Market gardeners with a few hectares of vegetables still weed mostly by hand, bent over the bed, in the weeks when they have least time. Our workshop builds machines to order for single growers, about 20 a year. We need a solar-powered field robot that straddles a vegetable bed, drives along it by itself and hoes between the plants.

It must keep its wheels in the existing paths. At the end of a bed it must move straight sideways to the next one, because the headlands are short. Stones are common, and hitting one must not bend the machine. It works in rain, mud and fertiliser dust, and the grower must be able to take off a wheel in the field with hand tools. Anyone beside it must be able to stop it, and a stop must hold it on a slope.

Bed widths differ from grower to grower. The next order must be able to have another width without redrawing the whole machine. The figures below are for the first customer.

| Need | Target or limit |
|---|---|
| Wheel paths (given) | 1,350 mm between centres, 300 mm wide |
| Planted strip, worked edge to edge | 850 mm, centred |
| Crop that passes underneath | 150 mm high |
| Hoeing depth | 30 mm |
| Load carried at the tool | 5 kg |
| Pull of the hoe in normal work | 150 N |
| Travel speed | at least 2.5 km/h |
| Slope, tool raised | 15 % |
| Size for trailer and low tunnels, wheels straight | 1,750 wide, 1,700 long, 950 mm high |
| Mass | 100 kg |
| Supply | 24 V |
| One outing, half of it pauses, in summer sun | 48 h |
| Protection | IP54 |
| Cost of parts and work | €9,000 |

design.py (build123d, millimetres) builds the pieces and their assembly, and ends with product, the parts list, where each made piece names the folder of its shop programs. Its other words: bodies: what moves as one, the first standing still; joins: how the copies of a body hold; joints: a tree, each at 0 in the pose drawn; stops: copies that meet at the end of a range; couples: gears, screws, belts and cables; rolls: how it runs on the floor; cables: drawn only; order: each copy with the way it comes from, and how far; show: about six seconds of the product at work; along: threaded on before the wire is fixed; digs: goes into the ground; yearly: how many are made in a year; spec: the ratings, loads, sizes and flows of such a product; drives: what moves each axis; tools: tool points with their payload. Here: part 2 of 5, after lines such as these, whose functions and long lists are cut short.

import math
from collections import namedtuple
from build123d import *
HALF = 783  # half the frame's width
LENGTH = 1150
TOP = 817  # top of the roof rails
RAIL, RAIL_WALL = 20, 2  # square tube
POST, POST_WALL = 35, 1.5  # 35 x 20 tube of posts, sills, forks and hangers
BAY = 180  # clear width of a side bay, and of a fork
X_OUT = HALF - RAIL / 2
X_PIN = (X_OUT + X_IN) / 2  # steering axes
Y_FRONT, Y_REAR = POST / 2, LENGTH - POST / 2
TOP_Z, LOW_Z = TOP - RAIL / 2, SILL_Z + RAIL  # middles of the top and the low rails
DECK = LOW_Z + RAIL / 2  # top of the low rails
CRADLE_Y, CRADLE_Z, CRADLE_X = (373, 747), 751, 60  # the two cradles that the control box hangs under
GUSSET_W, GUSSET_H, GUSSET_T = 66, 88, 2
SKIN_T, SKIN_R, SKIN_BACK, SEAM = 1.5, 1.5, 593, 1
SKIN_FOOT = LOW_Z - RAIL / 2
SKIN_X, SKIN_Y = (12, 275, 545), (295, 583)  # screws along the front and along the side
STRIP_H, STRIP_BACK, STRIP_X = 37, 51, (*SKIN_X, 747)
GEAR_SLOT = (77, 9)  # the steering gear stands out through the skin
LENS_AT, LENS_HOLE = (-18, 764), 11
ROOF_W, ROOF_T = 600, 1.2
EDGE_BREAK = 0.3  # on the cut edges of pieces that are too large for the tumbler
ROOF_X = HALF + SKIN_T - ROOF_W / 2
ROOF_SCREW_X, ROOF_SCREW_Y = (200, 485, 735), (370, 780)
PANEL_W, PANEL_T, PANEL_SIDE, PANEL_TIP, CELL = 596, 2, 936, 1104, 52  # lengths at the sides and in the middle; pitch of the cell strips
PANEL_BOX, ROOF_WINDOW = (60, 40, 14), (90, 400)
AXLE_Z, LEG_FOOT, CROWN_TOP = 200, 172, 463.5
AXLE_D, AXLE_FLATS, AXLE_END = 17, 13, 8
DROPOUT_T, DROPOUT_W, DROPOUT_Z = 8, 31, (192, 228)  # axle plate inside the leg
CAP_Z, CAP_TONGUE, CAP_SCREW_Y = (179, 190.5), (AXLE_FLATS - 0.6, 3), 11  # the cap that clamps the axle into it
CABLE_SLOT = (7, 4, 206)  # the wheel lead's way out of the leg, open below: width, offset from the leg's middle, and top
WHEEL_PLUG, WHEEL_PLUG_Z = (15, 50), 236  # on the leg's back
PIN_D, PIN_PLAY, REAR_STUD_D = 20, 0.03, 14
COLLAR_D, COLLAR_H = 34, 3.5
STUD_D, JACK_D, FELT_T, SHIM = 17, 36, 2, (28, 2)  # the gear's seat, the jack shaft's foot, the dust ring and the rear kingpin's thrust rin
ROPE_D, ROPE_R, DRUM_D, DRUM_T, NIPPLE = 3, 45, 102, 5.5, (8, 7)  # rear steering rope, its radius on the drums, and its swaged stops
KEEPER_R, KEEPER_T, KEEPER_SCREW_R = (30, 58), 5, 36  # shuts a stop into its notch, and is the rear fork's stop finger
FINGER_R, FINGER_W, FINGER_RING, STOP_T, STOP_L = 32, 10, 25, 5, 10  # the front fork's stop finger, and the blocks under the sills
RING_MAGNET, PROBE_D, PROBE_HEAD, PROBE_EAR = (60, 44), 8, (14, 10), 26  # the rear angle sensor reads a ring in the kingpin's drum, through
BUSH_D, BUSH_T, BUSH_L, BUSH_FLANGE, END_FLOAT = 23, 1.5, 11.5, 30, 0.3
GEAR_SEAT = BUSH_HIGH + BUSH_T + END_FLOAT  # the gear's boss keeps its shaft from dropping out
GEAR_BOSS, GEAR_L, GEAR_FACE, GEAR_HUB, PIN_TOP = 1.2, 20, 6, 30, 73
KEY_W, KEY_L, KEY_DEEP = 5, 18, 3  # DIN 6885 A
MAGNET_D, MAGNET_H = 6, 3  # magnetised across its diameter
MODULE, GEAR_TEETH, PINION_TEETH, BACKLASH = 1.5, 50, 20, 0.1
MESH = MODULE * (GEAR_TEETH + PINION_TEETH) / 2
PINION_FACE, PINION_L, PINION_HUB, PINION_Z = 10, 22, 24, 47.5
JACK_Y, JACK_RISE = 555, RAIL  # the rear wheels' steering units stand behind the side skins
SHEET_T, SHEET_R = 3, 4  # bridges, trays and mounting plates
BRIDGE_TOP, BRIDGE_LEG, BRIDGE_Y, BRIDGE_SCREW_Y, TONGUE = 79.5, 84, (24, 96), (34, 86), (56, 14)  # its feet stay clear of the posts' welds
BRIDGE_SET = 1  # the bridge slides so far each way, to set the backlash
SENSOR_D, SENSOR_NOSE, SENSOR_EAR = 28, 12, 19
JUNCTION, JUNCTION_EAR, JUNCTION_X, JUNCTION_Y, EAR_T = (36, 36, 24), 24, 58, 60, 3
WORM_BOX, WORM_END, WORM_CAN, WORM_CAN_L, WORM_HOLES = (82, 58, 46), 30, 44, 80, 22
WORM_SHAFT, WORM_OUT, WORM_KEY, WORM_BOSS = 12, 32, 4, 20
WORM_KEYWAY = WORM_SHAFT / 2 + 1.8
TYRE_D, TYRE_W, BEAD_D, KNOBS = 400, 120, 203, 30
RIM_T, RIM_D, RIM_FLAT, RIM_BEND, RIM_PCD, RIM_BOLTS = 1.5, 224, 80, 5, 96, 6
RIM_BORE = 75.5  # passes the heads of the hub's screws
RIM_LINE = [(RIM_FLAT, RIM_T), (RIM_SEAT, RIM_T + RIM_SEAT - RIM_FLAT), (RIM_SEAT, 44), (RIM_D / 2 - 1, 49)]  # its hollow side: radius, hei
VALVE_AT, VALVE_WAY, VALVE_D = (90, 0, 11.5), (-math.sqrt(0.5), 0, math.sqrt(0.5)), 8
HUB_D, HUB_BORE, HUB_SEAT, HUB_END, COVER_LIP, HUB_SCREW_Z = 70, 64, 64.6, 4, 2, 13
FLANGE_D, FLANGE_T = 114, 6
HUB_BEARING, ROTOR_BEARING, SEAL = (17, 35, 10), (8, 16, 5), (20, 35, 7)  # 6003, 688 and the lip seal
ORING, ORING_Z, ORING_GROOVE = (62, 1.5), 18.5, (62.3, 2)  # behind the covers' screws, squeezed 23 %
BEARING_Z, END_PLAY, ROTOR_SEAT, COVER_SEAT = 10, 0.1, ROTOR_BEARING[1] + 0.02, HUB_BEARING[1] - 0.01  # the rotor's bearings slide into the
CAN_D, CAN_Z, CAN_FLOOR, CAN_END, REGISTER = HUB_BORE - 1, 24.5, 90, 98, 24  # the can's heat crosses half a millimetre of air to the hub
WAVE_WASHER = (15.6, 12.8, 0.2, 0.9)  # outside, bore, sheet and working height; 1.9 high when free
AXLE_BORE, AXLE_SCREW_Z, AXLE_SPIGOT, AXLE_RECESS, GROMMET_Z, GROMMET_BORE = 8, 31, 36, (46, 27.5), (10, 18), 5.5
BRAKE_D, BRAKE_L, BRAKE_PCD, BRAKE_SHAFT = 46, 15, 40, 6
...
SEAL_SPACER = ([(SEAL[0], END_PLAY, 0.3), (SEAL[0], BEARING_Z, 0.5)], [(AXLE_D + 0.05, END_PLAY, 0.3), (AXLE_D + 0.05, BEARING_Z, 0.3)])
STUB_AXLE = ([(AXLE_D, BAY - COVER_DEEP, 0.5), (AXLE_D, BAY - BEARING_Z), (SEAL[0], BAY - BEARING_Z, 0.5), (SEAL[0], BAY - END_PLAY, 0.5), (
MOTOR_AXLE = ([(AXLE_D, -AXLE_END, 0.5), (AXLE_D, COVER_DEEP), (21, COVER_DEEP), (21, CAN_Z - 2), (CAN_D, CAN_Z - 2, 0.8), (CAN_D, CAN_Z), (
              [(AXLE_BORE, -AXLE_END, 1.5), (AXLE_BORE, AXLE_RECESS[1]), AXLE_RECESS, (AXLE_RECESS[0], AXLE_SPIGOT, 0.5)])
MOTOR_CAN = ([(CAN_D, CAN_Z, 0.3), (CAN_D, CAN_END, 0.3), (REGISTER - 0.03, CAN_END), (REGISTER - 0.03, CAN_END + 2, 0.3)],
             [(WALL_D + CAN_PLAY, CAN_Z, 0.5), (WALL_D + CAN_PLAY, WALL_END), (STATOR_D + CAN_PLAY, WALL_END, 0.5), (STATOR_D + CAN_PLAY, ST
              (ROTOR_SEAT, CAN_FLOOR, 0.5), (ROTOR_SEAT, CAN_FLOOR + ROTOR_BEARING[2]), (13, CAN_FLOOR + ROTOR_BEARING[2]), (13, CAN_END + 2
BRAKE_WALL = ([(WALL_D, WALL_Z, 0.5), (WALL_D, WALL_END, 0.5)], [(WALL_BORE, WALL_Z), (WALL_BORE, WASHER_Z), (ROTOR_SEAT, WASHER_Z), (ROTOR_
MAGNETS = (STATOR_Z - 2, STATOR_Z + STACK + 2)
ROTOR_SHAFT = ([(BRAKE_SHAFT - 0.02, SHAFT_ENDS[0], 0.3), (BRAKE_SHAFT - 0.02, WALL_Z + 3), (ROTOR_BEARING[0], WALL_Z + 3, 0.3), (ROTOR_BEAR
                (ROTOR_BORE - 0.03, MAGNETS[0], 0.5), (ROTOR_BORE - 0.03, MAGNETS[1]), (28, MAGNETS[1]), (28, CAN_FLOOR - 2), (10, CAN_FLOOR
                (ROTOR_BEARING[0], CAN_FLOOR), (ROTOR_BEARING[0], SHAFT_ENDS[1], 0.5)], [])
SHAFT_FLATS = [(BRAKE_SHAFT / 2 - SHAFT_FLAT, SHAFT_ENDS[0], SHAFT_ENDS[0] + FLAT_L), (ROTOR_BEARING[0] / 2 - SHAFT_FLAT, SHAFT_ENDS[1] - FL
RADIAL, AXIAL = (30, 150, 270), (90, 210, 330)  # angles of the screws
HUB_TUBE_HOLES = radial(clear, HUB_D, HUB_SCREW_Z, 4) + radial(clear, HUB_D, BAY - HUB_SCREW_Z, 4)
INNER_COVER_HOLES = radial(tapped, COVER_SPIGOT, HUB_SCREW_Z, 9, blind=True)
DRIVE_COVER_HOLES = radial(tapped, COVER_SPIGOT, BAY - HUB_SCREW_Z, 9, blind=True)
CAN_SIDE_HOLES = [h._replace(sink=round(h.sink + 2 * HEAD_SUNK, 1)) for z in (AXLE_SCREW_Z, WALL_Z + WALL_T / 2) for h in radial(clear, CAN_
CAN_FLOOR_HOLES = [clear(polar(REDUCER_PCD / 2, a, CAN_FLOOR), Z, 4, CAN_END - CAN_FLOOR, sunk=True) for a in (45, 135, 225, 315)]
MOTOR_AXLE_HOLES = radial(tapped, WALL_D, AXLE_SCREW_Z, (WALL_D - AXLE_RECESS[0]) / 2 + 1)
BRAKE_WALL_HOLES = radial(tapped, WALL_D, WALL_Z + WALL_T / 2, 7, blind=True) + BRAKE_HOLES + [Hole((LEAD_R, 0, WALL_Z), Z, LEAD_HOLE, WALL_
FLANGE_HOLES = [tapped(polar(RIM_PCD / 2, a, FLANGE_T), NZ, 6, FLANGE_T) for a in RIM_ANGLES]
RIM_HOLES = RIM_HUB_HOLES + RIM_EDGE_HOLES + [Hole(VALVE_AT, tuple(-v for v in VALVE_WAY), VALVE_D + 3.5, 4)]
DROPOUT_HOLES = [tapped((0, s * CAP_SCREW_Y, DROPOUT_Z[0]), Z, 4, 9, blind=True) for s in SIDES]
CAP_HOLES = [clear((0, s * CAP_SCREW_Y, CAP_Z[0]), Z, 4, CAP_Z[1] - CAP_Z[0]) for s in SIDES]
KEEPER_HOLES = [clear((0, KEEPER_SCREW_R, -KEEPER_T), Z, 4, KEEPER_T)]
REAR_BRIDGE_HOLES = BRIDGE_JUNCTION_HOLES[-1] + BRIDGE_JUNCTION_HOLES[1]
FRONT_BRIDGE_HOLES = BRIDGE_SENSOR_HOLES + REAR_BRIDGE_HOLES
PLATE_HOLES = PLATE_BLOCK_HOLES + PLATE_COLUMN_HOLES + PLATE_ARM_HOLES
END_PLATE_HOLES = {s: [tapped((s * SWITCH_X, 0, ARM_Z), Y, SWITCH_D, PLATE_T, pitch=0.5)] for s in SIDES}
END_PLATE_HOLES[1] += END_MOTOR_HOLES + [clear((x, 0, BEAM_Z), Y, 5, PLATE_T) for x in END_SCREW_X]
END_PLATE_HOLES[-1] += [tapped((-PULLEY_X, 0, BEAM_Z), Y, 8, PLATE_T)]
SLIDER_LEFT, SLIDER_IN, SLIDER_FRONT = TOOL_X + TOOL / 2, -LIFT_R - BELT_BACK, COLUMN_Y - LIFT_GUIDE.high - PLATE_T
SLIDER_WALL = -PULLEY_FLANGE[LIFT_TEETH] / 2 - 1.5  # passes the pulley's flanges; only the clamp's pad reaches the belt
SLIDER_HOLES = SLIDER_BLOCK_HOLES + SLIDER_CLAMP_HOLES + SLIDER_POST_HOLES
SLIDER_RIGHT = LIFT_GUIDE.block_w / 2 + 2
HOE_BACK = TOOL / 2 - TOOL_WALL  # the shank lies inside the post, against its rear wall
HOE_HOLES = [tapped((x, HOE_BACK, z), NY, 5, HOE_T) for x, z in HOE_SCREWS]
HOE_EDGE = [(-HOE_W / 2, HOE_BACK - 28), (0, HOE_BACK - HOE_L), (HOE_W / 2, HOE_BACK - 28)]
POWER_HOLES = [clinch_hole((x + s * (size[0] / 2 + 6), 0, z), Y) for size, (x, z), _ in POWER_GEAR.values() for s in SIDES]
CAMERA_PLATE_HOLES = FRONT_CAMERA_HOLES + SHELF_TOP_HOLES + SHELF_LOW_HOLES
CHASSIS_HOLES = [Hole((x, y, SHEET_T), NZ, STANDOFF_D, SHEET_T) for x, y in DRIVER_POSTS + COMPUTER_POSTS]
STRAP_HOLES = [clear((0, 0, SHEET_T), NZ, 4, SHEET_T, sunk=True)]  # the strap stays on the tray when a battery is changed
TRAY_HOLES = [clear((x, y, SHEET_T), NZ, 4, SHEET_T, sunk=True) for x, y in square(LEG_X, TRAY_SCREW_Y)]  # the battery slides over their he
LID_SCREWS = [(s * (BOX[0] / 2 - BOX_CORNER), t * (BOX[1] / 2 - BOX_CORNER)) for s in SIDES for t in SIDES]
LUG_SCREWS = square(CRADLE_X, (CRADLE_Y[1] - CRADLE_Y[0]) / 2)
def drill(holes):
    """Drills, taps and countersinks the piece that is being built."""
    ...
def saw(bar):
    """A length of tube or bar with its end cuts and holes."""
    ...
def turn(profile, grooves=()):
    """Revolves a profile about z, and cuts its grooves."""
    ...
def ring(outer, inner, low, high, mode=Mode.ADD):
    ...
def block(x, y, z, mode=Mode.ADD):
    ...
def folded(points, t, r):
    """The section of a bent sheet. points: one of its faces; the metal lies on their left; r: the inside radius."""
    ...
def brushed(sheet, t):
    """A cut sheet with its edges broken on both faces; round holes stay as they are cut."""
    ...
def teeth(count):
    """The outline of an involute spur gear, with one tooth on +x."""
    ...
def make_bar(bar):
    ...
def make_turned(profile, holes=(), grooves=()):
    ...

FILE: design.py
def make_outer_top_rail():
    return make_bar(OUTER_TOP_RAIL)


def make_inner_top_rail():
    return make_bar(INNER_TOP_RAIL)


def make_front_low_rail():
    return make_bar(FRONT_LOW_RAIL)


def make_outer_low_rail():
    return make_bar(OUTER_LOW_RAIL)


def make_inner_low_rail():
    return make_bar(INNER_LOW_RAIL)


def make_post():
    return make_bar(CORNER_POST)


def make_sill():
    return make_bar(SILL)


def make_splice():
    return make_bar(SPLICE_BAR)


def make_cradle_stub():
    return make_bar(CRADLE_STUB)


def make_front_stub():
    return make_bar(FRONT_STUB)


def make_stop_block():
    return make_bar(STOP_BLOCK)


def make_cradle_bar():
    return make_bar(CRADLE_BAR)


def make_hanger():
    with BuildPart() as part:
        saw(HANGER)
        ends = part.edges().group_by(Axis.Z)
        chamfer(ends[0] + ends[-1], EDGE_BREAK)
    return part.part


def make_low_bar():
    return make_bar(LOW_BAR)


def make_crown():
    return make_bar(CROWN)


def make_beam():
    return make_bar(BEAM)


def make_clamp_arm():
    return make_bar(CLAMP_ARM)


def make_tool_post():
    return make_bar(TOOL_POST)


def make_sleeve():
    return make_turned(SLEEVE)


def make_beam_boss():
    return make_turned(BEAM_BOSS)


def make_rail_liner():
    return make_turned(RAIL_LINER)


def make_hanger_liner():
    return make_turned(HANGER_LINER)


def make_post_liner():
    return make_turned(POST_LINER)


def make_buffer_post():
    return make_turned(BUFFER_POST)


def make_hub_tube():
    return make_turned(HUB_TUBE, HUB_TUBE_HOLES)


def make_inner_cover():
    return make_turned(INNER_COVER, INNER_COVER_HOLES, [INNER_GROOVE])


def make_seal_spacer():
    return make_turned(SEAL_SPACER)


def make_motor_can():
    return make_turned(MOTOR_CAN, CAN_SIDE_HOLES + CAN_FLOOR_HOLES)


def make_brake_wall():
    return make_turned(BRAKE_WALL, BRAKE_WALL_HOLES)


def make_gusset():
    with BuildPart() as part:
        with BuildSketch(Plane.XZ):
            Polygon((3, 0), (GUSSET_W, 0), (GUSSET_W, 3), (3, GUSSET_H), (0, GUSSET_H), (0, 3), align=None)
        extrude(amount=GUSSET_T / 2, both=True)
    return part.part


# ================================================================ skins and roof
SKIN_LINE = [(HALF, SKIN_BACK), (HALF, 0), (SEAM / 2, 0)]
STRIP_LINE = [(HALF + SKIN_T, STRIP_BACK), (HALF + SKIN_T, -SKIN_T), (SEAM / 2, -SKIN_T)]


def make_skin(side):
    with BuildPart() as part:
        extrude(folded(SKIN_LINE, SKIN_T, SKIN_R).moved(Pos(0, 0, SKIN_FOOT)), amount=TOP - SKIN_FOOT, dir=Z)
        block((HALF - 4, HALF + 4), (-4, 4), (TOP - RAIL - 2, TOP), Mode.SUBTRACT)  # clears the rails' mitre
        with BuildSketch(Plane.XZ):
            with Locations((X_PIN, CROWN_TOP + GEAR_SEAT + GEAR_BOSS + GEAR_FACE / 2)):
                RectangleRounded(*GEAR_SLOT, 2)
            if side < 0:
                with Locations((-LENS_AT[0], LENS_AT[1])):
                    Circle(LENS_HOLE / 2)
        extrude(amount=SKIN_T, mode=Mode.SUBTRACT)
        drill([clear((x, 0, z), NY, 4, SKIN_T) for row, z in ((SKIN_X, LOW_Z), (STRIP_X, TOP_Z)) for x in row])
        drill([clear((HALF, y, z), X, 4, SKIN_T) for y in SKIN_Y for z in (LOW_Z, TOP_Z)])
        drill([Hole((HALF, *RIGHT_STOP), X, BUTTON_D + 0.2, SKIN_T)] * (side > 0))
        if side < 0:
            mirror(about=Plane.YZ, mode=Mode.REPLACE)
    return part.part


def make_left_skin():
    return brushed(make_skin(-1), SKIN_T)


def make_right_skin():
    return brushed(make_skin(1), SKIN_T)


def make_strip(side):
    with BuildPart() as part:
        extrude(folded(STRIP_LINE, SKIN_T, SKIN_R).moved(Pos(0, 0, TOP - STRIP_H)), amount=STRIP_H, dir=Z)
        drill([clear((x, -SKIN_T, TOP_Z), NY, 4, SKIN_T) for x in STRIP_X])
        if side < 0:
            mirror(about=Plane.YZ, mode=Mode.REPLACE)
    return part.part


def make_left_strip():
    return brushed(make_strip(-1), SKIN_T)


def make_right_strip():
    return brushed(make_strip(1), SKIN_T)


ROOF_EDGE_SCREWS = [(X_OUT - ROOF_X, y - LENGTH / 2) for y in ROOF_SCREW_Y]
ROOF_SCREWS = ROOF_EDGE_SCREWS + [(x - ROOF_X, s * (LENGTH - RAIL) / 2) for x in ROOF_SCREW_X for s in SIDES]


def make_roof_blank():
    with BuildPart() as part:
        with BuildSketch():
            RectangleRounded(ROOF_W, LENGTH + 2 * SKIN_T, 3)
            RectangleRounded(PANEL_BOX[0] + 6, PANEL_BOX[1] + 6, 4, mode=Mode.SUBTRACT)  # for the panel's junction box
            with GridLocations(ROOF_WINDOW[0] + 30, ROOF_WINDOW[1] + 70, 4, 2):  # let air to the panel's back
                RectangleRounded(*ROOF_WINDOW, 20, mode=Mode.SUBTRACT)
            with Locations(*ROOF_SCREWS):
                Circle(CLEAR[4] / 2, mode=Mode.SUBTRACT)
        extrude(amount=ROOF_T)
    return part.part


def make_roof_sheet():
    return brushed(make_roof_blank(), ROOF_T)


def make_solar_panel():
    w, side, tip = PANEL_W / 2, PANEL_SIDE / 2, PANEL_TIP / 2
    with BuildPart() as part:
        with BuildSketch():
            with BuildLine():
                for s in SIDES:
                    Line((s * w, -side), (s * w, side))
                    ThreePointArc((-w, s * side), (0, s * tip), (w, s * side))
            make_face()
            with Locations(*ROOF_EDGE_SCREWS):
                Circle(5, mode=Mode.SUBTRACT)
        extrude(amount=PANEL_T)
        with BuildSketch(Plane.YZ):  # the cover film sinks in between the cell strips
            with Locations((0, PANEL_T)):
                with GridLocations(CELL, 1, int(PANEL_TIP // CELL) - 1, 1):
                    Polygon((-4, 0), (0, -0.4), (4, 0), align=None)
        extrude(amount=w, both=True, mode=Mode.SUBTRACT)
        Box(*PANEL_BOX, align=DOWN)
    return part.part


# ================================================================ forks and steering
def make_leg(side):
    width, top, r = LEG_SLOT
    with BuildPart() as part:
        saw(LEG[side])
        with BuildSketch(Plane.YZ):  # the axle's way in, through the wall toward the wheel
            with Locations((0, LEG_FOOT)):
                RectangleRounded(width, 2 * (top - LEG_FOOT), r)
        extrude(amount=-side * RAIL, mode=Mode.SUBTRACT)
        with BuildSketch(Plane.XZ):
            with Locations((side * CABLE_SLOT[1], LEG_FOOT)):
                SlotOverall(2 * (CABLE_SLOT[2] - LEG_FOOT), CABLE_SLOT[0], rotation=90)
        extrude(amount=-POST, mode=Mode.SUBTRACT)
    return part.part


def make_left_leg():
    return make_leg(-1)


def make_right_leg():
    return make_leg(1)


def make_axle_plate():
    low, high = DROPOUT_Z
    with BuildPart() as part:
        with BuildSketch(Plane.YZ):
            with Locations((0, (low + high) / 2)):
                RectangleRounded(DROPOUT_W, high - low, 1)
            with Locations((0, AXLE_Z)):
                Rectangle(AXLE_FLATS + 0.2, high - low, align=(Align.CENTER, Align.MAX), mode=Mode.SUBTRACT)
            with BuildSketch(mode=Mode.SUBTRACT):  # the seat follows the axle between its flats
                with Locations((0, AXLE_Z)):
                    Circle(AXLE_D / 2)
                    Rectangle(AXLE_FLATS + 0.2, high - low, mode=Mode.INTERSECT)
        extrude(amount=DROPOUT_T / 2, both=True)
        drill(DROPOUT_HOLES)
    return part.part


def make_axle_cap():
    low, high = CAP_Z
    with BuildPart() as part:
        with BuildSketch(Plane.YZ):
            with Locations((0, (low + high) / 2)):
                RectangleRounded(DROPOUT_W - 1, high - low, 1)
            with Locations((0, high)):  # its tongue meets the axle while its shoulders are still free of the plate
                Rectangle(*CAP_TONGUE, align=(Align.CENTER, Align.MIN))
            with Locations((0, AXLE_Z)):
                Circle(AXLE_D / 2, mode=Mode.SUBTRACT)
        extrude(amount=DROPOUT_T / 2, both=True)
        drill(CAP_HOLES)
    return part.part


def shaft_keyway(rise):
    with BuildSketch(Plane.ZX.offset(STUD_D / 2 - KEY_DEEP)) as slot:  # DIN 6885
        with Locations((rise + GEAR_SEAT + GEAR_L / 2, 0)):
            SlotOverall(KEY_L, KEY_W)
    extrude(slot.sketch, amount=STUD_D, dir=Y, mode=Mode.SUBTRACT)


def make_front_kingpin():
    with BuildPart() as part:
        turn(FRONT_KINGPIN, [gear_groove(0)])
        shaft_keyway(0)
    return part.part


def make_rear_kingpin():
    return make_turned(REAR_KINGPIN, grooves=[CLIP_GROOVE])


def make_jack_shaft():
    with BuildPart() as part:
        turn(JACK_SHAFT, [gear_groove(JACK_RISE)])
        shaft_keyway(JACK_RISE)
    return part.part


def make_rope_drum():
    with BuildPart() as part:
        turn(DRUM, [ROPE_GROOVE])
        block((-NOTCH_W / 2, NOTCH_W / 2), (NIPPLE_FLOOR, DRUM_D), (0, DRUM_T), Mode.SUBTRACT)
        drill(DRUM_HOLES)
    return part.part


def make_rope_keeper():
    (heel, tip), jaw = KEEPER_R, NIPPLE_FLOOR + NIPPLE[1] + 0.1
    with BuildPart() as part:
        with BuildSketch(Plane.YZ):  # the arm lies under the drum, and the jaw stands in its notch
            Polygon((heel, -KEEPER_T), (tip, -KEEPER_T), (tip, DRUM_T), (jaw, DRUM_T), (jaw, 0), (heel, 0), align=None)
        extrude(amount=NIPPLE[0] / 2, both=True)
        drill(KEEPER_HOLES)
    return part.part


def make_stop_finger():
    with BuildPart() as part:
        with BuildSketch():
            Circle(FINGER_RING)
            Rectangle(FINGER_W, FINGER_R, align=(Align.CENTER, Align.MIN))
            Circle(COLLAR_D / 2 + 0.3, mode=Mode.SUBTRACT)
            Rectangle(2 * FINGER_R, FINGER_R, align=(Align.CENTER, Align.MAX), mode=Mode.SUBTRACT)
        extrude(amount=STOP_T)
    return part.part


def make_toothed(profile, count, low, high, keyway, key, holes=()):
    with BuildPart() as part:
        turn(profile)
        with BuildSketch(Plane.XY.offset(low)):
            Circle(MODULE * count)
            add(teeth(count), mode=Mode.SUBTRACT)
        extrude(amount=high - low, mode=Mode.SUBTRACT)
        block((0, keyway), (-key / 2, key / 2), (0, profile[0][-1][1]), Mode.SUBTRACT)
        drill(holes)
    return part.part


def make_steering_gear():
    return make_toothed(GEAR, GEAR_TEETH, GEAR_BOSS, GEAR_BOSS + GEAR_FACE, GEAR_KEYWAY, KEY_W)


def make_steering_pinion():
    return make_toothed(PINION, PINION_TEETH, 0, PINION_FACE, WORM_KEYWAY, WORM_KEY, PINION_HOLES)


def bridge_line(rise):
    foot = DECK - CROWN_TOP - rise
    half = [(-LEG_X - R2, foot), (SHEET_T - BRIDGE_LEG, foot), (SHEET_T - BRIDGE_LEG, BRIDGE_TOP - SHEET_T)]
    return half + [(-x, z) for x, z in half[::-1]]


def make_bridge(rise, holes, tongue=False):
    line = bridge_line(rise)
    with BuildPart() as part:
        extrude(Plane.XZ.offset(-BRIDGE_Y[0]) * folded(line, SHEET_T, SHEET_R), amount=BRIDGE_Y[1] - BRIDGE_Y[0], dir=Y)
        if tongue:  # for the angle sensor
            with BuildSketch(Plane.XY.offset(BRIDGE_TOP - SHEET_T)):
                with Locations((0, BRIDGE_Y[0])):
                    RectangleRounded(TONGUE[0], 2 * (BRIDGE_Y[0] + TONGUE[1]), 4)
                Circle(SENSOR_NOSE / 2 + 0.25, mode=Mode.SUBTRACT)
            extrude(amount=SHEET_T)
        drill([Hole((0, MESH, BRIDGE_TOP), NZ, WORM_BOSS + 0.5, SHEET_T)])
        drill([clear((x, MESH + y, BRIDGE_TOP), NZ, 5, SHEET_T) for x, y in square(WORM_HOLES)])
        with BuildSketch(Plane.XY.offset(line[0][1])):
            with Locations(*[(s * LEG_X, y) for s in SIDES for y in BRIDGE_SCREW_Y]):
                SlotCenterToCenter(2 * BRIDGE_SET, CLEAR[5], rotation=90)
        extrude(amount=SHEET_T, mode=Mode.SUBTRACT)
        drill(holes)
    return part.part


def make_front_bridge():
    return make_bridge(0, FRONT_BRIDGE_HOLES, tongue=True)


def make_rear_bridge():
    return make_bridge(JACK_RISE, REAR_BRIDGE_HOLES)

def make_bush():
    with BuildPart() as part:
        turn(([(BUSH_D, BUSH_T - BUSH_L, 0.4), (BUSH_D, 0), (BUSH_FLANGE, 0), (BUSH_FLANGE, BUSH_T)], [(PIN_D, BUSH_T - BUSH_L), (PIN_D, BUSH_T, 0.8)]))
    return part.part


def make_circlip(groove, t, width, lug):
    with BuildPart() as part:
        with BuildSketch():
            with Locations((0, 0.2 * width)):
                Circle(groove / 2 + 0.8 * width)
            with Locations(*[(s * 3.7, 0.4 - groove / 2 - lug / 2) for s in SIDES]):
                Circle(lug / 2 + 0.3)
                Circle(0.9, mode=Mode.SUBTRACT)
            Circle(groove / 2, mode=Mode.SUBTRACT)
            Rectangle(3.4, groove, align=(Align.CENTER, Align.MAX), mode=Mode.SUBTRACT)
        extrude(amount=t)
    return part.part


def make_key():
    with BuildPart() as part:
        with BuildSketch():
            SlotOverall(KEY_L, KEY_W)
        extrude(amount=KEY_W)
    return part.part


def make_magnet():
    with BuildPart() as part:
        turn(([(MAGNET_D, 0, 0.2), (MAGNET_D, MAGNET_H, 0.2)], []))
    return part.part


def make_rope():
    span = Y_REAR - JACK_Y
    with BuildPart() as part:
        with BuildLine() as run:
            Line((ROPE_R, 0), (ROPE_R, span))
            ThreePointArc((ROPE_R, span), (0, span + ROPE_R), (-ROPE_R, span))
            Line((-ROPE_R, span), (-ROPE_R, 0))
            ThreePointArc((-ROPE_R, 0), (0, -ROPE_R), (ROPE_R, 0))
        with BuildSketch(Plane((ROPE_R, 0, 0), z_dir=Y)):
            Circle(ROPE_D / 2)
        sweep(path=run.line)
        with Locations((ROPE_R, 170, 0)):
            Cylinder(4, 50, rotation=(90, 0, 0))  # turnbuckle, with lock nuts
    return part.part


def make_nipple():
    with BuildPart() as part:
        Box(*NIPPLE, DRUM_T)
        Cylinder(ROPE_D / 2 + 0.2, 2 * NIPPLE[0], rotation=(0, 90, 0), mode=Mode.SUBTRACT)
    return part.part


def ears(reach, width):
    """Two mounting ears along x, for M4 screws."""
    with BuildSketch() as plate:
        RectangleRounded(2 * reach + 10, width, 2)
        with GridLocations(2 * reach, 1, 2, 1):
            Circle(CLEAR[4] / 2, mode=Mode.SUBTRACT)
    extrude(plate.sketch, amount=EAR_T)


def make_cased(size, reach=0):
    """A sealed unit with two ears."""
    with BuildPart() as part:
        Box(*size, align=UP)
        fillet(part.edges().filter_by(Axis.Z), 3)
        chamfer(part.edges().group_by(Axis.Z)[-1], 1)
        ears(reach or size[0] / 2 + 6, min(size[1], 16))
    return part.part


def make_angle_sensor():
    with BuildPart() as part:
        turn(([(SENSOR_NOSE, PIN_TOP + 1.5 - BRIDGE_TOP, 0.5), (SENSOR_NOSE, 0), (SENSOR_D, 0), (SENSOR_D, 12, 1)], []))
        ears(SENSOR_EAR, 12)
    return part.part


def make_angle_probe():
    with BuildPart() as part:
        turn(([(PROBE_D, -RAIL, 0.5), (PROBE_D, 0), (PROBE_HEAD[0], 0), (*PROBE_HEAD, 1)], []))
        with BuildSketch():
            with Locations((PROBE_EAR / 2, 0)):
                SlotCenterToCenter(PROBE_EAR, 12)
            with Locations((PROBE_EAR, 0)):
                Circle(CLEAR[4] / 2, mode=Mode.SUBTRACT)
        extrude(amount=EAR_T)
    return part.part


def make_worm_gearbox():
    length, width, height = WORM_BOX
    with BuildPart() as part:
        with Locations((WORM_END - length / 2, 0, 0)):
            Box(length, width, height, align=DOWN)
        fillet(part.edges().filter_by(Axis.Z), 4)
        ring(WORM_BOSS, 0, 0, 2)
        ring(WORM_SHAFT + 0.1, 0, 6 - height, 2, Mode.SUBTRACT)
        drill([tapped((x, y, 0), NZ, 5, 8) for x, y in square(WORM_HOLES)])
    return part.part


def make_worm_can():
    with BuildPart() as part:
        with Locations(Plane((WORM_END - WORM_BOX[0], 0, -WORM_BOX[2] / 2), z_dir=NX)):
            Cylinder(WORM_CAN / 2, WORM_CAN_L - 3, align=UP)
            Cylinder(7, WORM_CAN_L, align=UP)  # the rear bearing
    return part.part


def make_worm_shaft():
    with BuildPart() as part:
        turn(([(WORM_SHAFT - 0.02, 6.5 - WORM_BOX[2], 0.5), (WORM_SHAFT - 0.02, WORM_OUT, 0.5)], []))
        with BuildSketch(Plane.YZ):  # its key, DIN 6885
            with Locations((0, WORM_OUT - 11)):
                SlotOverall(18, WORM_KEY - 0.02, rotation=90)
        extrude(amount=WORM_SHAFT / 2 + 1.5)
    return part.part


# ================================================================ motor wheel
CARCASS = [((TYRE_D / 2 - 10, 0), (TYRE_D / 2 - 17, 32), (TYRE_D / 2 - 36, TYRE_W / 2 - 9)),
           ((TYRE_D / 2 - 36, TYRE_W / 2 - 9), (TYRE_D / 2 - 70, TYRE_W / 2 - 10), (BEAD_D / 2 + 6, 28))]  # the tyre's inside


def make_tyre():
    r, w, bead = TYRE_D / 2, TYRE_W / 2, BEAD_D / 2
    with BuildPart() as part:
        with BuildSketch(Plane.XZ):
            with BuildLine():
                Polyline((bead + 6, 28), (bead, 28), (bead, 39), (bead + 3, 43.5), (RIM_D / 2 + 1, 47.5))
                ThreePointArc((RIM_D / 2 + 1, 47.5), (r - 56, w - 1), (r - 29, w - 5))  # sidewall
                ThreePointArc((r - 29, w - 5), (r - 15, w - 17), (r - 8, 27))  # shoulder, under the knobs
                Polyline((r - 8, 27), (r - 4.5, 26), (r - 1, 12), (r - 4.5, 11), (r - 4.5, 8.5), (r, 7.5), (r, 0), (r - 10, 0))  # ribs and groove
                for arc in CARCASS:
                    ThreePointArc(*arc)
            make_face()
            mirror(about=Plane.XZ)
        revolve(axis=Axis.Z)
        pitch = 360 / KNOBS
        for depth, across, lean, size, shift in ((11, 34.5, 22, (9, 24, 12), 0), (22.5, 49.5, 52, (9, 21, 14), 0.5)):  # two staggered rows a side
            with Locations(*[Rot(0, 0, pitch * (k + shift + s / 4)) * Pos(r - depth, 0, s * across) * Rot(0, -s * lean, 0) for k in range(KNOBS) for s in SIDES]):
                Box(*size)
        with PolarLocations(r, 2 * KNOBS):
            Box(4, 3, 16, mode=Mode.SUBTRACT)  # sipes across the middle rib
    return part.part


def make_inner_tube():
    with BuildPart() as part:
        with BuildSketch(Plane.XZ):
            with BuildLine():
                for arc in CARCASS:
                    ThreePointArc(*arc)
                Polyline(CARCASS[1][2], (BEAD_D / 2 + 0.5, 19.5), (RIM_FLAT + 7, 6), (RIM_FLAT + 7, 0))
                mirror(about=Plane.XZ)
            make_face()
            offset(amount=-1.2, mode=Mode.SUBTRACT)
        revolve(axis=Axis.Z)
        with Locations(Plane(Vector(VALVE_AT) - Vector(VALVE_WAY) * 4, z_dir=VALVE_WAY)):
            Cylinder(VALVE_D / 2, 28, align=UP)
    return part.part


def make_rim_half():
    line = [(RIM_BORE / 2, RIM_T)] + RIM_LINE
    with BuildPart() as part:
        with BuildSketch(Plane.XZ) as section:
            add(folded(line[::-1], RIM_T, RIM_BEND))
            chamfer(section.vertices().sort_by(Axis.X)[-2:], EDGE_BREAK)  # the trimmed lip
        revolve(axis=Axis.Z)
        drill(RIM_HOLES)
    return part.part


def make_hub_flange():
    with BuildPart() as part:
        ring(FLANGE_D, HUB_D + 0.3, 0, FLANGE_T)
        drill(FLANGE_HOLES)
    return part.part


def make_axle(profile, flats, holes=()):
    with BuildPart() as part:
        turn(profile)
        for s in SIDES:
            block((-AXLE_D, AXLE_D), (s * AXLE_FLATS / 2, s * AXLE_D), flats, Mode.SUBTRACT)
        drill(holes)
    return part.part


def make_motor_axle():
    return make_axle(MOTOR_AXLE, (-AXLE_END, END_PLAY), MOTOR_AXLE_HOLES)


def make_stub_axle():
    return make_axle(STUB_AXLE, (BAY - END_PLAY, BAY + AXLE_END))


def make_drive_cover():
    with BuildPart() as part:
        turn(DRIVE_COVER, [DRIVE_GROOVE])
        with BuildSketch(Plane.XY.offset(DRIVE_Z)):
            RegularPolygon((HEXAGON + 0.1) / 2, 6, major_radius=False)
        extrude(amount=BAY - COVER_DEEP - DRIVE_Z, mode=Mode.SUBTRACT)
        drill(DRIVE_COVER_HOLES)
    return part.part


def make_rotor_shaft():
    with BuildPart() as part:
        turn(ROTOR_SHAFT)
        for x, low, high in SHAFT_FLATS:
            block((x, x + 5), (-5, 5), (low, high), Mode.SUBTRACT)
    return part.part


def make_inner_ring(bore, outside, width):
    with BuildPart() as part:
        land = bore + 0.325 * (outside - bore)
        turn(([(land, 0), (land, width)], [(bore, 0, 0.3), (bore, width, 0.3)]))
    return part.part


def make_outer_ring(bore, outside, width):
    with BuildPart() as part:
        land = bore + 0.35 * (outside - bore)
        turn(([(outside, 0, 0.3), (outside, width, 0.3)], [(land, 0), (land, width)]))
    return part.part


def make_seal():
    r, room, w = SEAL[0] / 2, (SEAL[1] - SEAL[0]) / 2, SEAL[2]
    case = [(0.93, 0), (1, 0.1), (1, 0.9), (0.93, 1), (0.76, 1), (0.72, 0.95), (0.72, 0.28)]
    lips = [(0.3, 0.28), (0.3, 0.56), (0.4, 0.66), (0.3, 0.95), (0.23, 0.95), (0, 0.72), (0.2, 0.28), (0, 0.1), (0, 0.04), (0.22, 0)]
    with BuildPart() as part:
        with BuildSketch(Plane.XZ):
            Polygon(*[(r + a * room, b * w) for a, b in case], *[(r + a * w, b * w) for a, b in lips], align=None)
        revolve(axis=Axis.Z)
    return part.part


def make_o_ring():
    with BuildPart() as part:
        Torus(sum(ORING) / 2, ORING[1] / 2)
    return part.part


def make_axle_grommet():
    with BuildPart() as part:
        turn(([(AXLE_BORE + 0.3, GROMMET_Z[0]), (AXLE_BORE + 0.3, GROMMET_Z[1], 0.8)], [(GROMMET_BORE, GROMMET_Z[0], 0.5), (GROMMET_BORE, GROMMET_Z[1])]))
    return part.part


def make_lead_grommet():
    with BuildPart() as part:
        turn(([(LEAD_HOLE + 0.2, 0), (LEAD_HOLE + 0.2, WALL_T, 0.5)], [(GROMMET_BORE, 0), (GROMMET_BORE, WALL_T)]))
    return part.part


def make_wave_washer():
    outside, bore, t, high = WAVE_WASHER
    wave = lambda d: Edge.make_spline([polar(d / 2, a, (high - t) / 2 * (1 + math.cos(math.radians(3 * a)))) for a in range(0, 360, 10)], periodic=True)
    with BuildPart() as part:
        extrude(Face.make_surface_from_curves(wave(bore), wave(outside)), amount=t, dir=Z)
    return part.part


def make_stator():
    with BuildPart() as part:
        ring(STATOR_D, STATOR_BORE, STATOR_Z, STATOR_Z + STACK)
        with Locations((0, 0, STATOR_Z)):
            with PolarLocations(STATOR_BORE / 2, SLOTS):
                Box(5, 1.2, STACK, align=UP, mode=Mode.SUBTRACT)  # slot mouths
            with PolarLocations((STATOR_D + STATOR_BORE) / 4, SLOTS):
                Box(4, 4, STACK, align=UP, mode=Mode.SUBTRACT)  # slots
    return part.part


def make_windings():
    with BuildPart() as part:
        for z in (STATOR_Z - END_TURNS, STATOR_Z + STACK):
            ring(STATOR_D - 3.2, STATOR_BORE + 2.6, z, z + END_TURNS)
        with Locations((0, 0, STATOR_Z)):
            with PolarLocations((STATOR_D + STATOR_BORE) / 4, SLOTS):
                Box(3.8, 3.8, STACK, align=UP)  # copper in the slots
        with Locations((0, 0, STATOR_Z - END_TURNS), (0, 0, STATOR_Z + STACK + END_TURNS)):
            with PolarLocations((STATOR_D + STATOR_BORE) / 4, SLOTS):
                Box(8, 0.8, 1.5 * END_TURNS, mode=Mode.SUBTRACT)  # between the coils
    return part.part


def make_hall_board():
    z = STATOR_Z - END_TURNS
    with BuildPart() as part:
        ring(STATOR_D - 4, STATOR_BORE + 0.8, z - 1.2, z)
        block((-STATOR_D, 0), (-STATOR_D, STATOR_D), (z - 2, z), Mode.SUBTRACT)
        with Locations((0, 0, z - 0.5)):
            with PolarLocations(STATOR_BORE / 2 + 0.65, 3, -240 / POLES, 720 / POLES):
                Box(1, 2.8, END_TURNS, align=UP)  # Hall sensors
    return part.part


def make_magnet_ring():
    with BuildPart() as part:
        ring(STATOR_BORE - 2 * AIR_GAP, ROTOR_BORE, *MAGNETS)
        with Locations((0, 0, MAGNETS[0])):
            with PolarLocations(STATOR_BORE / 2 - AIR_GAP, POLES):
                Box(4.3, 0.5, MAGNETS[1] - MAGNETS[0], align=UP, mode=Mode.SUBTRACT)  # between the magnets
    return part.part


def d_bore(d, flat, low, high):
    """A bore for a shaft with one flat, toward +x."""
    with BuildSketch(Plane.XY.offset(low)) as section:
        Circle(d / 2)
        with Locations((flat + 0.02, 0)):
            Rectangle(d, d, align=(Align.MIN, Align.CENTER), mode=Mode.SUBTRACT)
    extrude(section.sketch, amount=high - low, dir=Z, mode=Mode.SUBTRACT)


def make_brake_body():
    back = WALL_Z - BRAKE_L
    with BuildPart() as part:
        ring(BRAKE_D, 12, back, WALL_Z - 6)  # coil and springs
        ring(BRAKE_D - 1, 12, WALL_Z - 5.8, WALL_Z - 3.5)  # armature plate
        with Locations(*[polar(BRAKE_PCD / 2, a, back) for a in AXIAL]):
            Cylinder(2.5, BRAKE_L, align=UP)
            Cylinder(1.6, BRAKE_L, align=UP, mode=Mode.SUBTRACT)
        block((LEAD_R - LEAD_HOLE / 2, BRAKE_D), (-3.5, 3.5), (back, WALL_Z), Mode.SUBTRACT)  # way for the leads
    return part.part


def make_brake_disc():
    with BuildPart() as part:
        ring(BRAKE_PCD - 7, 0, WALL_Z - 3.5, WALL_Z)
        ring(11, 0, SHAFT_ENDS[0], WALL_Z)
        d_bore(BRAKE_SHAFT, SHAFT_FLATS[0][0], SHAFT_ENDS[0], WALL_Z)
    return part.part


SUN_END = SHAFT_ENDS[1] + 5


def make_reducer_case():
    face, nose = SUPPORT_Z - 1, SUPPORT_BEARING[0] - 0.02
    with BuildPart() as part:
        turn(([(REDUCER_D, CAN_END, 0.5), (REDUCER_D, face, 1), (nose, face), (nose, SUPPORT_END, 0.8)],
              [(REGISTER, CAN_END, 0.3), (REGISTER, CAN_END + 2.2), (16.1, CAN_END + 2.2), (16.1, SUPPORT_END)]), [(REDUCER_D - 0.8, z, 0.5) for z in (CAN_END + 10, face - 6)])
        drill([tapped((*h.at[:2], CAN_END), Z, 4, 10) for h in CAN_FLOOR_HOLES])
    return part.part


def make_reducer_input():
    with BuildPart() as part:
        ring(16, 0, SHAFT_FLATS[1][1] + 0.5, SUN_END)
        d_bore(ROTOR_BEARING[0] + 0.02, SHAFT_FLATS[1][0], CAN_END, SHAFT_ENDS[1] + 1)
    return part.part


def make_reducer_output():
    with BuildPart() as part:
        ring(16, 0, SUN_END + 0.5, DRIVE_Z)
        with BuildSketch(Plane.XY.offset(DRIVE_Z)):
            RegularPolygon(HEXAGON / 2, 6, major_radius=False)
        extrude(amount=12)
        chamfer(part.edges().group_by(Axis.Z)[-1], 0.8)
    return part.part


def make_wheel_plug():
    """Both halves, mated."""
    d, length = WHEEL_PLUG
    with BuildPart() as part:
        turn(([(d, 0, 2), (d, length, 2)], []), [(d - 1, z, 1) for z in (0.3 * length, 0.7 * length)])
    return part.part


def make_tie(width, depth, across, high=7):
    """Round a tube and what lies on it."""
    half = [(width / 2, -depth / 2), (width / 2, depth / 2), (across / 2, depth / 2 + high)]
    with BuildPart() as part:
        with BuildSketch():
            with BuildLine():
                Polyline(*half, *[(-x, y) for x, y in half[::-1]], close=True)
            inside = make_face()
            offset(amount=1.2)
            add(inside, mode=Mode.SUBTRACT)
        extrude(amount=2.4, both=True)
    return part.part


# ================================================================ traverse and lift
def make_column():
    with BuildPart() as part:
        saw(COLUMN)
        with BuildSketch(Plane.YZ):
            with Locations((COLUMN_FACE + CHEEK + PULLEY_ROOM / 2, LIFT_LOW - POCKET_HALF)):  # fork for the idler
                RectangleRounded(PULLEY_ROOM, 4 * POCKET_HALF, POCKET_R)
            with Locations((COLUMN_FACE + CHEEK + COLUMN_DEEP / 2, LIFT_HIGH)):  # room for the drive pulley
                RectangleRounded(COLUMN_DEEP, 2 * POCKET_HALF, POCKET_R)
        extrude(amount=COLUMN_W, both=True, mode=Mode.SUBTRACT)
        sides = part.faces().sort_by(Axis.X)
        chamfer(sides[0].outer_wire().edges() + sides[-1].outer_wire().edges(), EDGE_BREAK)
    return part.part


def make_slider():
    with BuildPart() as part:
        block((SLIDER_LEFT, SLIDER_RIGHT), (SLIDER_FRONT, SLIDER_BACK), SLIDER_SPAN)
        block((SLIDER_WALL, SLIDER_RIGHT), (SLIDER_FRONT + PLATE_T, SLIDER_BACK), SLIDER_SPAN, Mode.SUBTRACT)
        block((SLIDER_WALL, SLIDER_IN), (LIFT_Y - CLAMP[1] / 2, SLIDER_BACK), (SLIDER_SPAN[0], CLAMP[0] / 2))
        drill(SLIDER_HOLES)
    return part.part


def make_carriage_plate():
    with BuildPart() as part:
        with BuildSketch(Plane.XZ) as outline:
            half = [(WORM_BOX[1] / 2 + 3, PLATE_Z[0]), (PLATE_HALF, LIFT_HIGH), (PLATE_HALF, PLATE_Z[1])]
            Polygon(*half, *[(-x, z) for x, z in half[::-1]], align=None)
            fillet(outline.vertices(), 4)
            with Locations((0, LIFT_HIGH)):
                SlotCenterToCenter(2 * LIFT_SET, WORM_BOSS + 0.5, rotation=90, mode=Mode.SUBTRACT)
        extrude(amount=PLATE_T, dir=Y)
        for width, depth in ((SLOT_W, PLATE_T), HEAD_ROOM):
            with BuildSketch(Plane.XZ):
                with Locations(*[(x, LIFT_HIGH + z) for x, z in square(WORM_HOLES)]):
                    SlotCenterToCenter(2 * LIFT_SET, width, rotation=90)
            extrude(amount=depth, dir=Y, mode=Mode.SUBTRACT)
        drill(PLATE_HOLES)
    return part.part


def make_end_plate(side):
    (inner, outer), (low, high) = END_PLATE_X, END_PLATE_Z
    top = [(outer, MOTOR_EAR[1]), MOTOR_EAR, (MOTOR_EAR[0], high)] if side > 0 else [(outer, high)]
    with BuildPart() as part:
        with BuildSketch(Plane.XZ) as outline:
            Polygon(*[(side * x, z) for x, z in [(inner, low), (outer, low), *top, (inner, high)][::side]], align=None)
            fillet(outline.vertices(), 3)
            if side > 0:
                with Locations((PULLEY_X, BEAM_Z)):
                    Circle(WORM_BOSS / 2 + 0.25, mode=Mode.SUBTRACT)
            else:
                with Locations(*[(-x, BEAM_Z) for x in END_SCREW_X]):  # slots, to tension the belt
                    SlotOverall(14, SLOT_W, mode=Mode.SUBTRACT)
        extrude(amount=PLATE_T, dir=Y)
        drill(END_PLATE_HOLES[side])
    return part.part


def make_idler_plate():
    return make_end_plate(-1)


def make_motor_plate():
    return make_end_plate(1)


def rail_section(guide, play):
    w, waist, h = guide.w / 2 + play, 0.365 * guide.w + play, guide.h
    half = [(w, -play), (w, 0.45 * h), (waist, 0.58 * h), (waist, 0.68 * h), (w, 0.8 * h), (w, 0.95 * h + play), (w - 0.05 * h, h + play)]
    with BuildSketch(Plane.YZ) as section:
        Polygon(*half, *[(-y, z) for y, z in half[::-1]], align=None)
    return section.sketch


def make_guide_rail(guide, length):
    with BuildPart() as part:
        extrude(rail_section(guide, 0), amount=length / 2, both=True)
        with Locations(*[(x, 0, guide.h) for x in spaced(length)]):
            CounterBoreHole(CLEAR[guide.screw] / 2, guide.head / 2, guide.h - guide.grip)
    return part.part


def make_guide_block(guide):
    with BuildPart() as part:
        with Locations((0, 0, guide.gap)):
            Box(guide.steel, guide.block_w, guide.high - guide.gap, align=UP)
            Box(guide.block_l, guide.block_w - 1, guide.high - guide.gap - 1.2, align=UP)  # end caps
        extrude(rail_section(guide, 0.1), amount=guide.block_l, both=True, mode=Mode.SUBTRACT)
        drill([tapped((x, y, guide.high), NZ, guide.screw, guide.deep) for x, y in square(*guide.holes)])
    return part.part


def make_buffer():
    with BuildPart() as part:
        ring(BUFFER_D, BUFFER_BORE, *BUFFER_Z)
    return part.part


def make_roof_rest():
    (d, h), top = REST_TIP, REST_L - REST_DEEP
    with BuildPart() as part:
        turn(([(4, -REST_DEEP, 0.4), (4, top), (d, top), (d, top + h, 1)], []))
    return part.part


def make_belt(count, span):
    """An HTD belt round two equal pulleys, at the origin and at x = span."""
    r = count * BELT_PITCH / (2 * math.pi)

    def point(s, out):
        s, sign = s % (2 * (span + math.pi * r)), 1
        if s >= span + math.pi * r:
            s, sign = s - span - math.pi * r, -1
        angle = max(s - span, 0) / r
        return (span / 2 + sign * (min(s, span) - span / 2 + (r + out) * math.sin(angle)), sign * (r + out) * math.cos(angle))

    tooth = [(-u, depth) for u, depth in BELT_TOOTH[::-2]] + BELT_TOOTH[1::2]
    with BuildPart() as part:
        with BuildSketch():
            with Locations((span / 2, 0)):
                SlotCenterToCenter(span, 2 * (r + BELT_BACK))
            Polygon(*[point(k * BELT_PITCH + u, -BELT_LAND - depth) for k in range(round(2 * span / BELT_PITCH) + count) for u, depth in tooth][::-1], align=None, mode=Mode.SUBTRACT)
        extrude(amount=BELT_W / 2, both=True)
    return part.part


def pulley(count):
    """The flanged, toothed part of an HTD 5M pulley, about z = 0."""
    r = count * BELT_PITCH / (2 * math.pi) - BELT_LAND
    with BuildSketch() as section:
        Circle(r)
        with PolarLocations(r - 0.5, count, 90):
            SlotOverall(3.4, 3.2, mode=Mode.SUBTRACT)
    extrude(section.sketch, amount=PULLEY_FACE / 2, both=True)
    for z in (-PULLEY_FACE / 2 - PULLEY_RIM, PULLEY_FACE / 2):
        ring(PULLEY_FLANGE[count], 0, z, z + PULLEY_RIM)


PULLEY_HALF = PULLEY_FACE / 2 + PULLEY_RIM
PULLEY_SCREW = tapped((-PULLEY_HUB / 2, 0, -PULLEY_HALF - PULLEY_HUB_L / 2), X, 5, PULLEY_HUB / 2)


def make_drive_pulley(count):
    with BuildPart() as part:
        pulley(count)
        ring(PULLEY_HUB, 0, -PULLEY_HALF - PULLEY_HUB_L, -PULLEY_HALF)
        ring(WORM_SHAFT, 0, -PULLEY_HALF - PULLEY_HUB_L, PULLEY_HALF, Mode.SUBTRACT)
        block((0, WORM_KEYWAY), (-WORM_KEY / 2, WORM_KEY / 2), (-PULLEY_HALF - PULLEY_HUB_L, PULLEY_HALF), Mode.SUBTRACT)
        drill([PULLEY_SCREW])
    return part.part


def make_idler(count, low, high):
    with BuildPart() as part:
        pulley(count)
        ring(IDLER_PIN + 5, 0, low, high)
        ring(IDLER_PIN + 0.02, 0, low, high, Mode.SUBTRACT)
    return part.part


CLAMP_SCREWS = {"Traverse": square(ARM_X, CLAMP_HOLES), "Lift": [(0, s * CLAMP_HOLES) for s in SIDES]}


def make_belt_clamp(axis):
    length = CLAMP[0] + 2 * CLAMP_SCREWS[axis][-1][0]
    with BuildPart() as part:
        Box(length, *CLAMP[1:], align=UP)
        with GridLocations(BELT_PITCH, 1, length // BELT_PITCH, 1):
            Box(3.7, BELT_W + 1, 4.2, mode=Mode.SUBTRACT)  # takes the belt's teeth
        drill([tapped((x, y, 0), Z, 4, CLAMP[2]) for x, y in CLAMP_SCREWS[axis]])
    return part.part


def make_cable_clip():
    """Closed, on its lower leg; the lead runs along y, and the screw stands at +x."""
    r, bend = (CLIP_D + CLIP_T) / 2, CLIP_BEND + CLIP_T / 2  # to the middle of the band
    middle, upper = r + CLIP_T / 2, CLIP_LEGS - CLIP_T / 2
    fall = math.degrees(math.asin((middle - upper - bend) / (r + bend)))
    knee = (r + bend) * math.cos(math.radians(fall))
    with BuildPart() as part:
        with BuildLine(Plane.XZ) as band:
            Line((CLIP_END, CLIP_T / 2), (0, CLIP_T / 2))
            CenterArc((0, middle), r, -90, -270 - fall)
            CenterArc((knee, upper + bend), bend, 180 - fall, 90 + fall)
            Line((knee, upper), (CLIP_END, upper))
        with BuildSketch(Plane((CLIP_END, 0, CLIP_T / 2), x_dir=Y, z_dir=NX)):
            Rectangle(CLIP_W, CLIP_T)
        sweep(path=band.line)
        drill([Hole((CLIP_REACH, 0, CLIP_LEGS), NZ, CLIP_HOLE, CLIP_LEGS)])
        fillet(part.edges().filter_by(Axis.Z).group_by(Axis.X)[-1], 0.4 * CLIP_W)
    return part.part


def make_limit_switch():
    with BuildPart() as part:
        turn(([(SWITCH_D, 0, 0.4), (SWITCH_D, SWITCH_L, 0.4)], []))
    return part.part


def make_tool_holder():
    low, high = HOLDER_Z
    with BuildPart() as part:
        block((-HOLDER / 2, HOLDER / 2), (-HOLDER / 2, HOLDER / 2), HOLDER_Z)
        fillet(part.edges().filter_by(Axis.Z), 3)
        chamfer(part.edges().group_by(Axis.Z)[-1], 1)
        with BuildSketch(Plane.YZ):  # an arch leaves a prong in front of the hoe's shank and one behind it
            with Locations((0, low)):
                Trapezoid(HOLDER - PRONG[0], PRONG[1], 60, align=(Align.CENTER, Align.MIN))
        extrude(amount=HOLDER, both=True, mode=Mode.SUBTRACT)
        with BuildSketch(Plane.XY.offset(TOOL_FOOT)):
            Rectangle(TOOL + 0.4, TOOL + 0.4)
        extrude(amount=high - TOOL_FOOT, mode=Mode.SUBTRACT)
        block((-HOE_SHANK / 2 - 0.4, HOE_SHANK / 2 + 0.4), (HOE_BACK - HOE_T - 0.4, HOE_BACK + 0.4), HOLDER_Z, Mode.SUBTRACT)
        drill([Hole((x, HOLDER / 2, z), NY, HOE_HEAD, HOLDER / 2) for x, z in HOE_SCREWS])
    return part.part


HOE_LINE = [(HOE_BACK - HOE_T - HOE_R - 4, HOE_Z[0]), (HOE_BACK, HOE_Z[0]), (HOE_BACK, HOE_Z[1])]


def make_hoe():
    heel, low = HOE_LINE[0]
    with BuildPart() as part:
        extrude(Plane.YZ * folded(HOE_LINE, HOE_T, HOE_R), amount=HOE_SHANK / 2, both=True)
        with BuildSketch(Plane.XY.offset(low)):  # goosefoot
            Polygon(*HOE_EDGE, (HOE_W / 2, heel), (-HOE_W / 2, heel), align=None)
        extrude(amount=HOE_T)
        for a, b in zip(HOE_EDGE, HOE_EDGE[1:]):  # ground bevels
            along = (Vector(*b) - Vector(*a)).normalized()
            with Locations(Plane((*a, low), x_dir=along).location * Rot(HOE_BEVEL, 0, 0)):
                Box(3 * HOE_W, 30, 10, align=UP, mode=Mode.SUBTRACT)
        drill(HOE_HOLES)
    return part.part


# ================================================================ electrics
TRAY_LINE = [(-TRAY_L / 2, TRAY_LIP), (-TRAY_L / 2, 0), (TRAY_L / 2, 0), (TRAY_L / 2, TRAY_LIP)]
SHELF_LINE = [(RAIL, TOP - 2), (RAIL, SHELF_Z), (SHELF_BACK, SHELF_Z)]


def make_battery_tray():
    with BuildPart() as part:
        extrude(Plane.YZ * folded(TRAY_LINE, SHEET_T, SHEET_R), amount=LEG_X + R2, both=True)
        with BuildSketch():
            with GridLocations(BATTERY[0] + STRAP[1], 1, 2, 1):
                SlotOverall(STRAP[0] + 8, 5, rotation=90)
            with GridLocations(1, 130, 1, 2):
                RectangleRounded(120, 80, 10)  # drains, and saves weight
        extrude(amount=SHEET_T, mode=Mode.SUBTRACT)
        drill(TRAY_HOLES + STRAP_HOLES)
    return part.part


def make_battery():
    with BuildPart() as part:
        Box(*BATTERY, align=UP)
        fillet(part.edges().filter_by(Axis.Z), 8)
        with Locations(*[(s * TERMINAL_X, -TERMINAL_Y, BATTERY[2]) for s in SIDES]):
            Box(*TERMINAL, align=UP)  # keyed quick sockets
        with BuildSketch(Plane.XY.offset(HANDLE_AT[1])):  # a webbing loop on each side, to pull it out by
            with Locations((0, HANDLE_AT[0])):
                RectangleRounded(BATTERY[0] + 2 * HANDLE_OUT, HANDLE_L, HANDLE_OUT)
            offset(amount=-STRAP[1], mode=Mode.SUBTRACT)
        extrude(amount=STRAP[0])
    return part.part


def make_strap():
    with BuildPart() as part:
        with BuildSketch(Plane.XZ):
            with Locations((0, (BATTERY[2] - SHEET_T) / 2)):
                RectangleRounded(BATTERY[0] + 2 * STRAP[1], BATTERY[2] + SHEET_T + 2 * STRAP[1], STRAP[1])
                Rectangle(BATTERY[0], BATTERY[2] + SHEET_T, mode=Mode.SUBTRACT)
        extrude(amount=STRAP[0] / 2, both=True)
        block((BATTERY[0] / 2, BATTERY[0] / 2 + 9), (-16, 16), (80, 120))  # cam buckle
        ring(CLEAR[4], 0, -SHEET_T - STRAP[1], -SHEET_T, Mode.SUBTRACT)
    return part.part

def make_power_blank():
    with BuildPart() as part:
        with BuildSketch(Plane.XZ):
            with Locations((-sum(POWER_X) / 2, sum(POWER_Z) / 2)):
                RectangleRounded(POWER_X[1] - POWER_X[0] + 2 * POWER_EDGE, POWER_Z[1] - POWER_Z[0], 5)
            with Locations(*[(-x, z) for x in POWER_X for z in (LOW_Z, TOP_Z)]):
                Circle(CLEAR[4] / 2, mode=Mode.SUBTRACT)
        extrude(amount=SHEET_T, dir=Y)
        drill(POWER_HOLES)
    return part.part


def make_power_plate():
    return brushed(make_power_blank(), SHEET_T)


def make_power_gear(name, knob=0):
    size, _, ways = POWER_GEAR[name]
    with BuildPart() as part:
        add(make_cased(size))
        with Locations(*[Plane((x, -side * size[1] / 2, WAY_H), z_dir=(0, -side, 0)) for x, side in ways.values()]):
            Cylinder(WAY_D / 2, WAY_L, align=UP)
        if knob:
            ring(knob + 2, 0, size[2], size[2] + 6)
            block((-knob / 2, knob / 2), (-knob / 8, knob / 8), (size[2] + 6, size[2] + 22))
    return part.part


def make_camera_plate():
    with BuildPart() as part:
        extrude(Plane.YZ * folded(SHELF_LINE, SHEET_T, SHEET_R), amount=CAMERA_PLATE_HALF, both=True)
        drill([clear((s * CAMERA_PLATE_X, RAIL, TOP_Z), Y, 4, SHEET_T) for s in SIDES])
        drill([Hole((LENS_AT[0], RAIL, LENS_AT[1]), Y, 12, SHEET_T), Hole((DOWN_CAMERA_X, SHELF_Y, SHELF_Z), Z, 12, SHEET_T)])  # the cameras' plugs
        drill(CAMERA_PLATE_HOLES)
    return part.part


def make_camera():
    with BuildPart() as part:
        add(make_cased(CAMERA, CAMERA_EAR))
        ring(LENS[0], 0, CAMERA[2], CAMERA[2] + LENS[1])
    return part.part


def make_box_base():
    w, l, h = BOX
    with BuildPart() as part:
        with BuildSketch():
            RectangleRounded(w, l, 5)
        extrude(amount=h)
        with BuildSketch(Plane.XY.offset(h - BOX_LUG)):  # mounting lugs
            RectangleRounded(w - 30, CRADLE_Y[1] - CRADLE_Y[0] + RAIL, 4)
            with Locations(*LUG_SCREWS):
                Circle(CLEAR[5] / 2, mode=Mode.SUBTRACT)
        extrude(amount=BOX_LUG)
        with BuildSketch(Plane.XY.offset(BOX_WALL)):
            RectangleRounded(w - 2 * BOX_WALL, l - 2 * BOX_WALL, 2)
        extrude(amount=h, mode=Mode.SUBTRACT)
        with Locations(*[(x, y, h) for x, y in LID_SCREWS]):
            Cylinder(BOX_CORNER - 1, 15, align=DOWN)
        with BuildSketch(Plane.XY.offset(BOX_WALL)):
            with Locations(*[(CHASSIS_X + s * CHASSIS_SCREWS[0], 0) for s in SIDES]):
                SlotCenterToCenter(2 * CHASSIS_SCREWS[1], RIB_W, rotation=90)
        extrude(amount=CHASSIS_Z - BOX_WALL)
        drill([tapped((x, y, h), NZ, 4, 10) for x, y in LID_SCREWS] + [tapped((CHASSIS_X + x, y, CHASSIS_Z), NZ, 4, CHASSIS_TAP) for x, y in square(*CHASSIS_SCREWS)])
        drill([Hole((-w / 2, y, BUTTON_Z), X, BUTTON_D + 0.2, BOX_WALL) for y in BUTTON_Y] + [Hole((w / 2, y, GLAND_Z), NX, GLAND_D + 0.2, BOX_WALL) for y in GLAND_Y])
    return part.part


def make_box_gasket():
    with BuildPart() as part:
        with BuildSketch():
            RectangleRounded(*BOX[:2], 5)
            RectangleRounded(BOX[0] - 2 * BOX_WALL, BOX[1] - 2 * BOX_WALL, 2, mode=Mode.SUBTRACT)
            with Locations(*LID_SCREWS):
                Circle(BOX_CORNER - 1)
                Circle(CLEAR[4] / 2, mode=Mode.SUBTRACT)
        extrude(amount=GASKET_FREE)
    return part.part


def make_box_lid():
    with BuildPart() as part:
        with BuildSketch():
            RectangleRounded(*BOX[:2], 5)
            with Locations(*LID_SCREWS):
                Circle(CLEAR[4] / 2, mode=Mode.SUBTRACT)
        extrude(amount=BOX_LID)
    return part.part


def make_chassis_plate():
    with BuildPart() as part:
        with BuildSketch():
            RectangleRounded(*CHASSIS, 4)
            with Locations(*square(*CHASSIS_SCREWS)):
                Circle(CLEAR[4] / 2, mode=Mode.SUBTRACT)
        extrude(amount=SHEET_T)
        drill(CHASSIS_HOLES)
    return part.part


def make_board(size, holes, d):
    with BuildPart() as part:
        with BuildSketch():
            RectangleRounded(*size, 2)
            with Locations(*square(*holes)):
                Circle(d / 2, mode=Mode.SUBTRACT)
        extrude(amount=BOARD_T)
    return part.part


def make_driver_board():
    return make_board(DRIVER, DRIVER_HOLES, 3.2)


def make_supervisor_board():
    return make_board(SUPERVISOR, COMPUTER_HOLES, 2.7)


def make_computer():
    with BuildPart() as part:
        add(make_board(COMPUTER, COMPUTER_HOLES, 2.7))
        block((-16, 12), (-14, 14), (BOARD_T, BOARD_T + 10))  # processor with its heat sink
        block((-31, -20), (-12, 12), (BOARD_T, BOARD_T + 4))  # positioning receiver
        for y in SOCKET_Y:
            block((33, COMPUTER[0] / 2), (y - 4, y + 4), (BOARD_T, BOARD_T + 14))
    return part.part


def make_button(head, rise):
    with BuildPart() as part:
        turn(([(BUTTON_D - 2, -BUTTON_BACK), (BUTTON_D - 2, -12), (BUTTON_D, -12), (BUTTON_D, 0), (BUTTON_D + 4, 0), (BUTTON_D + 4, 3, 0.6), (BUTTON_D - 3, 3), (BUTTON_D - 3, max(rise - 8, 3.2)),
               (head, max(rise - 8, 3.2)), (head, rise, min(3, rise - 4))], []))
    return part.part


def make_gland():
    with BuildPart() as part:
        with BuildSketch():
            RegularPolygon(9.5, 6, major_radius=False)
        extrude(amount=3.5)
        turn(([(GLAND_D, -8, 0.5), (GLAND_D, 0), (15.2, 0), (15.2, 5.5), (21.2, 5.5, 1), (21.2, 25, 3)], []))
        ring(10, 0, -8, 25, Mode.SUBTRACT)
    return part.part
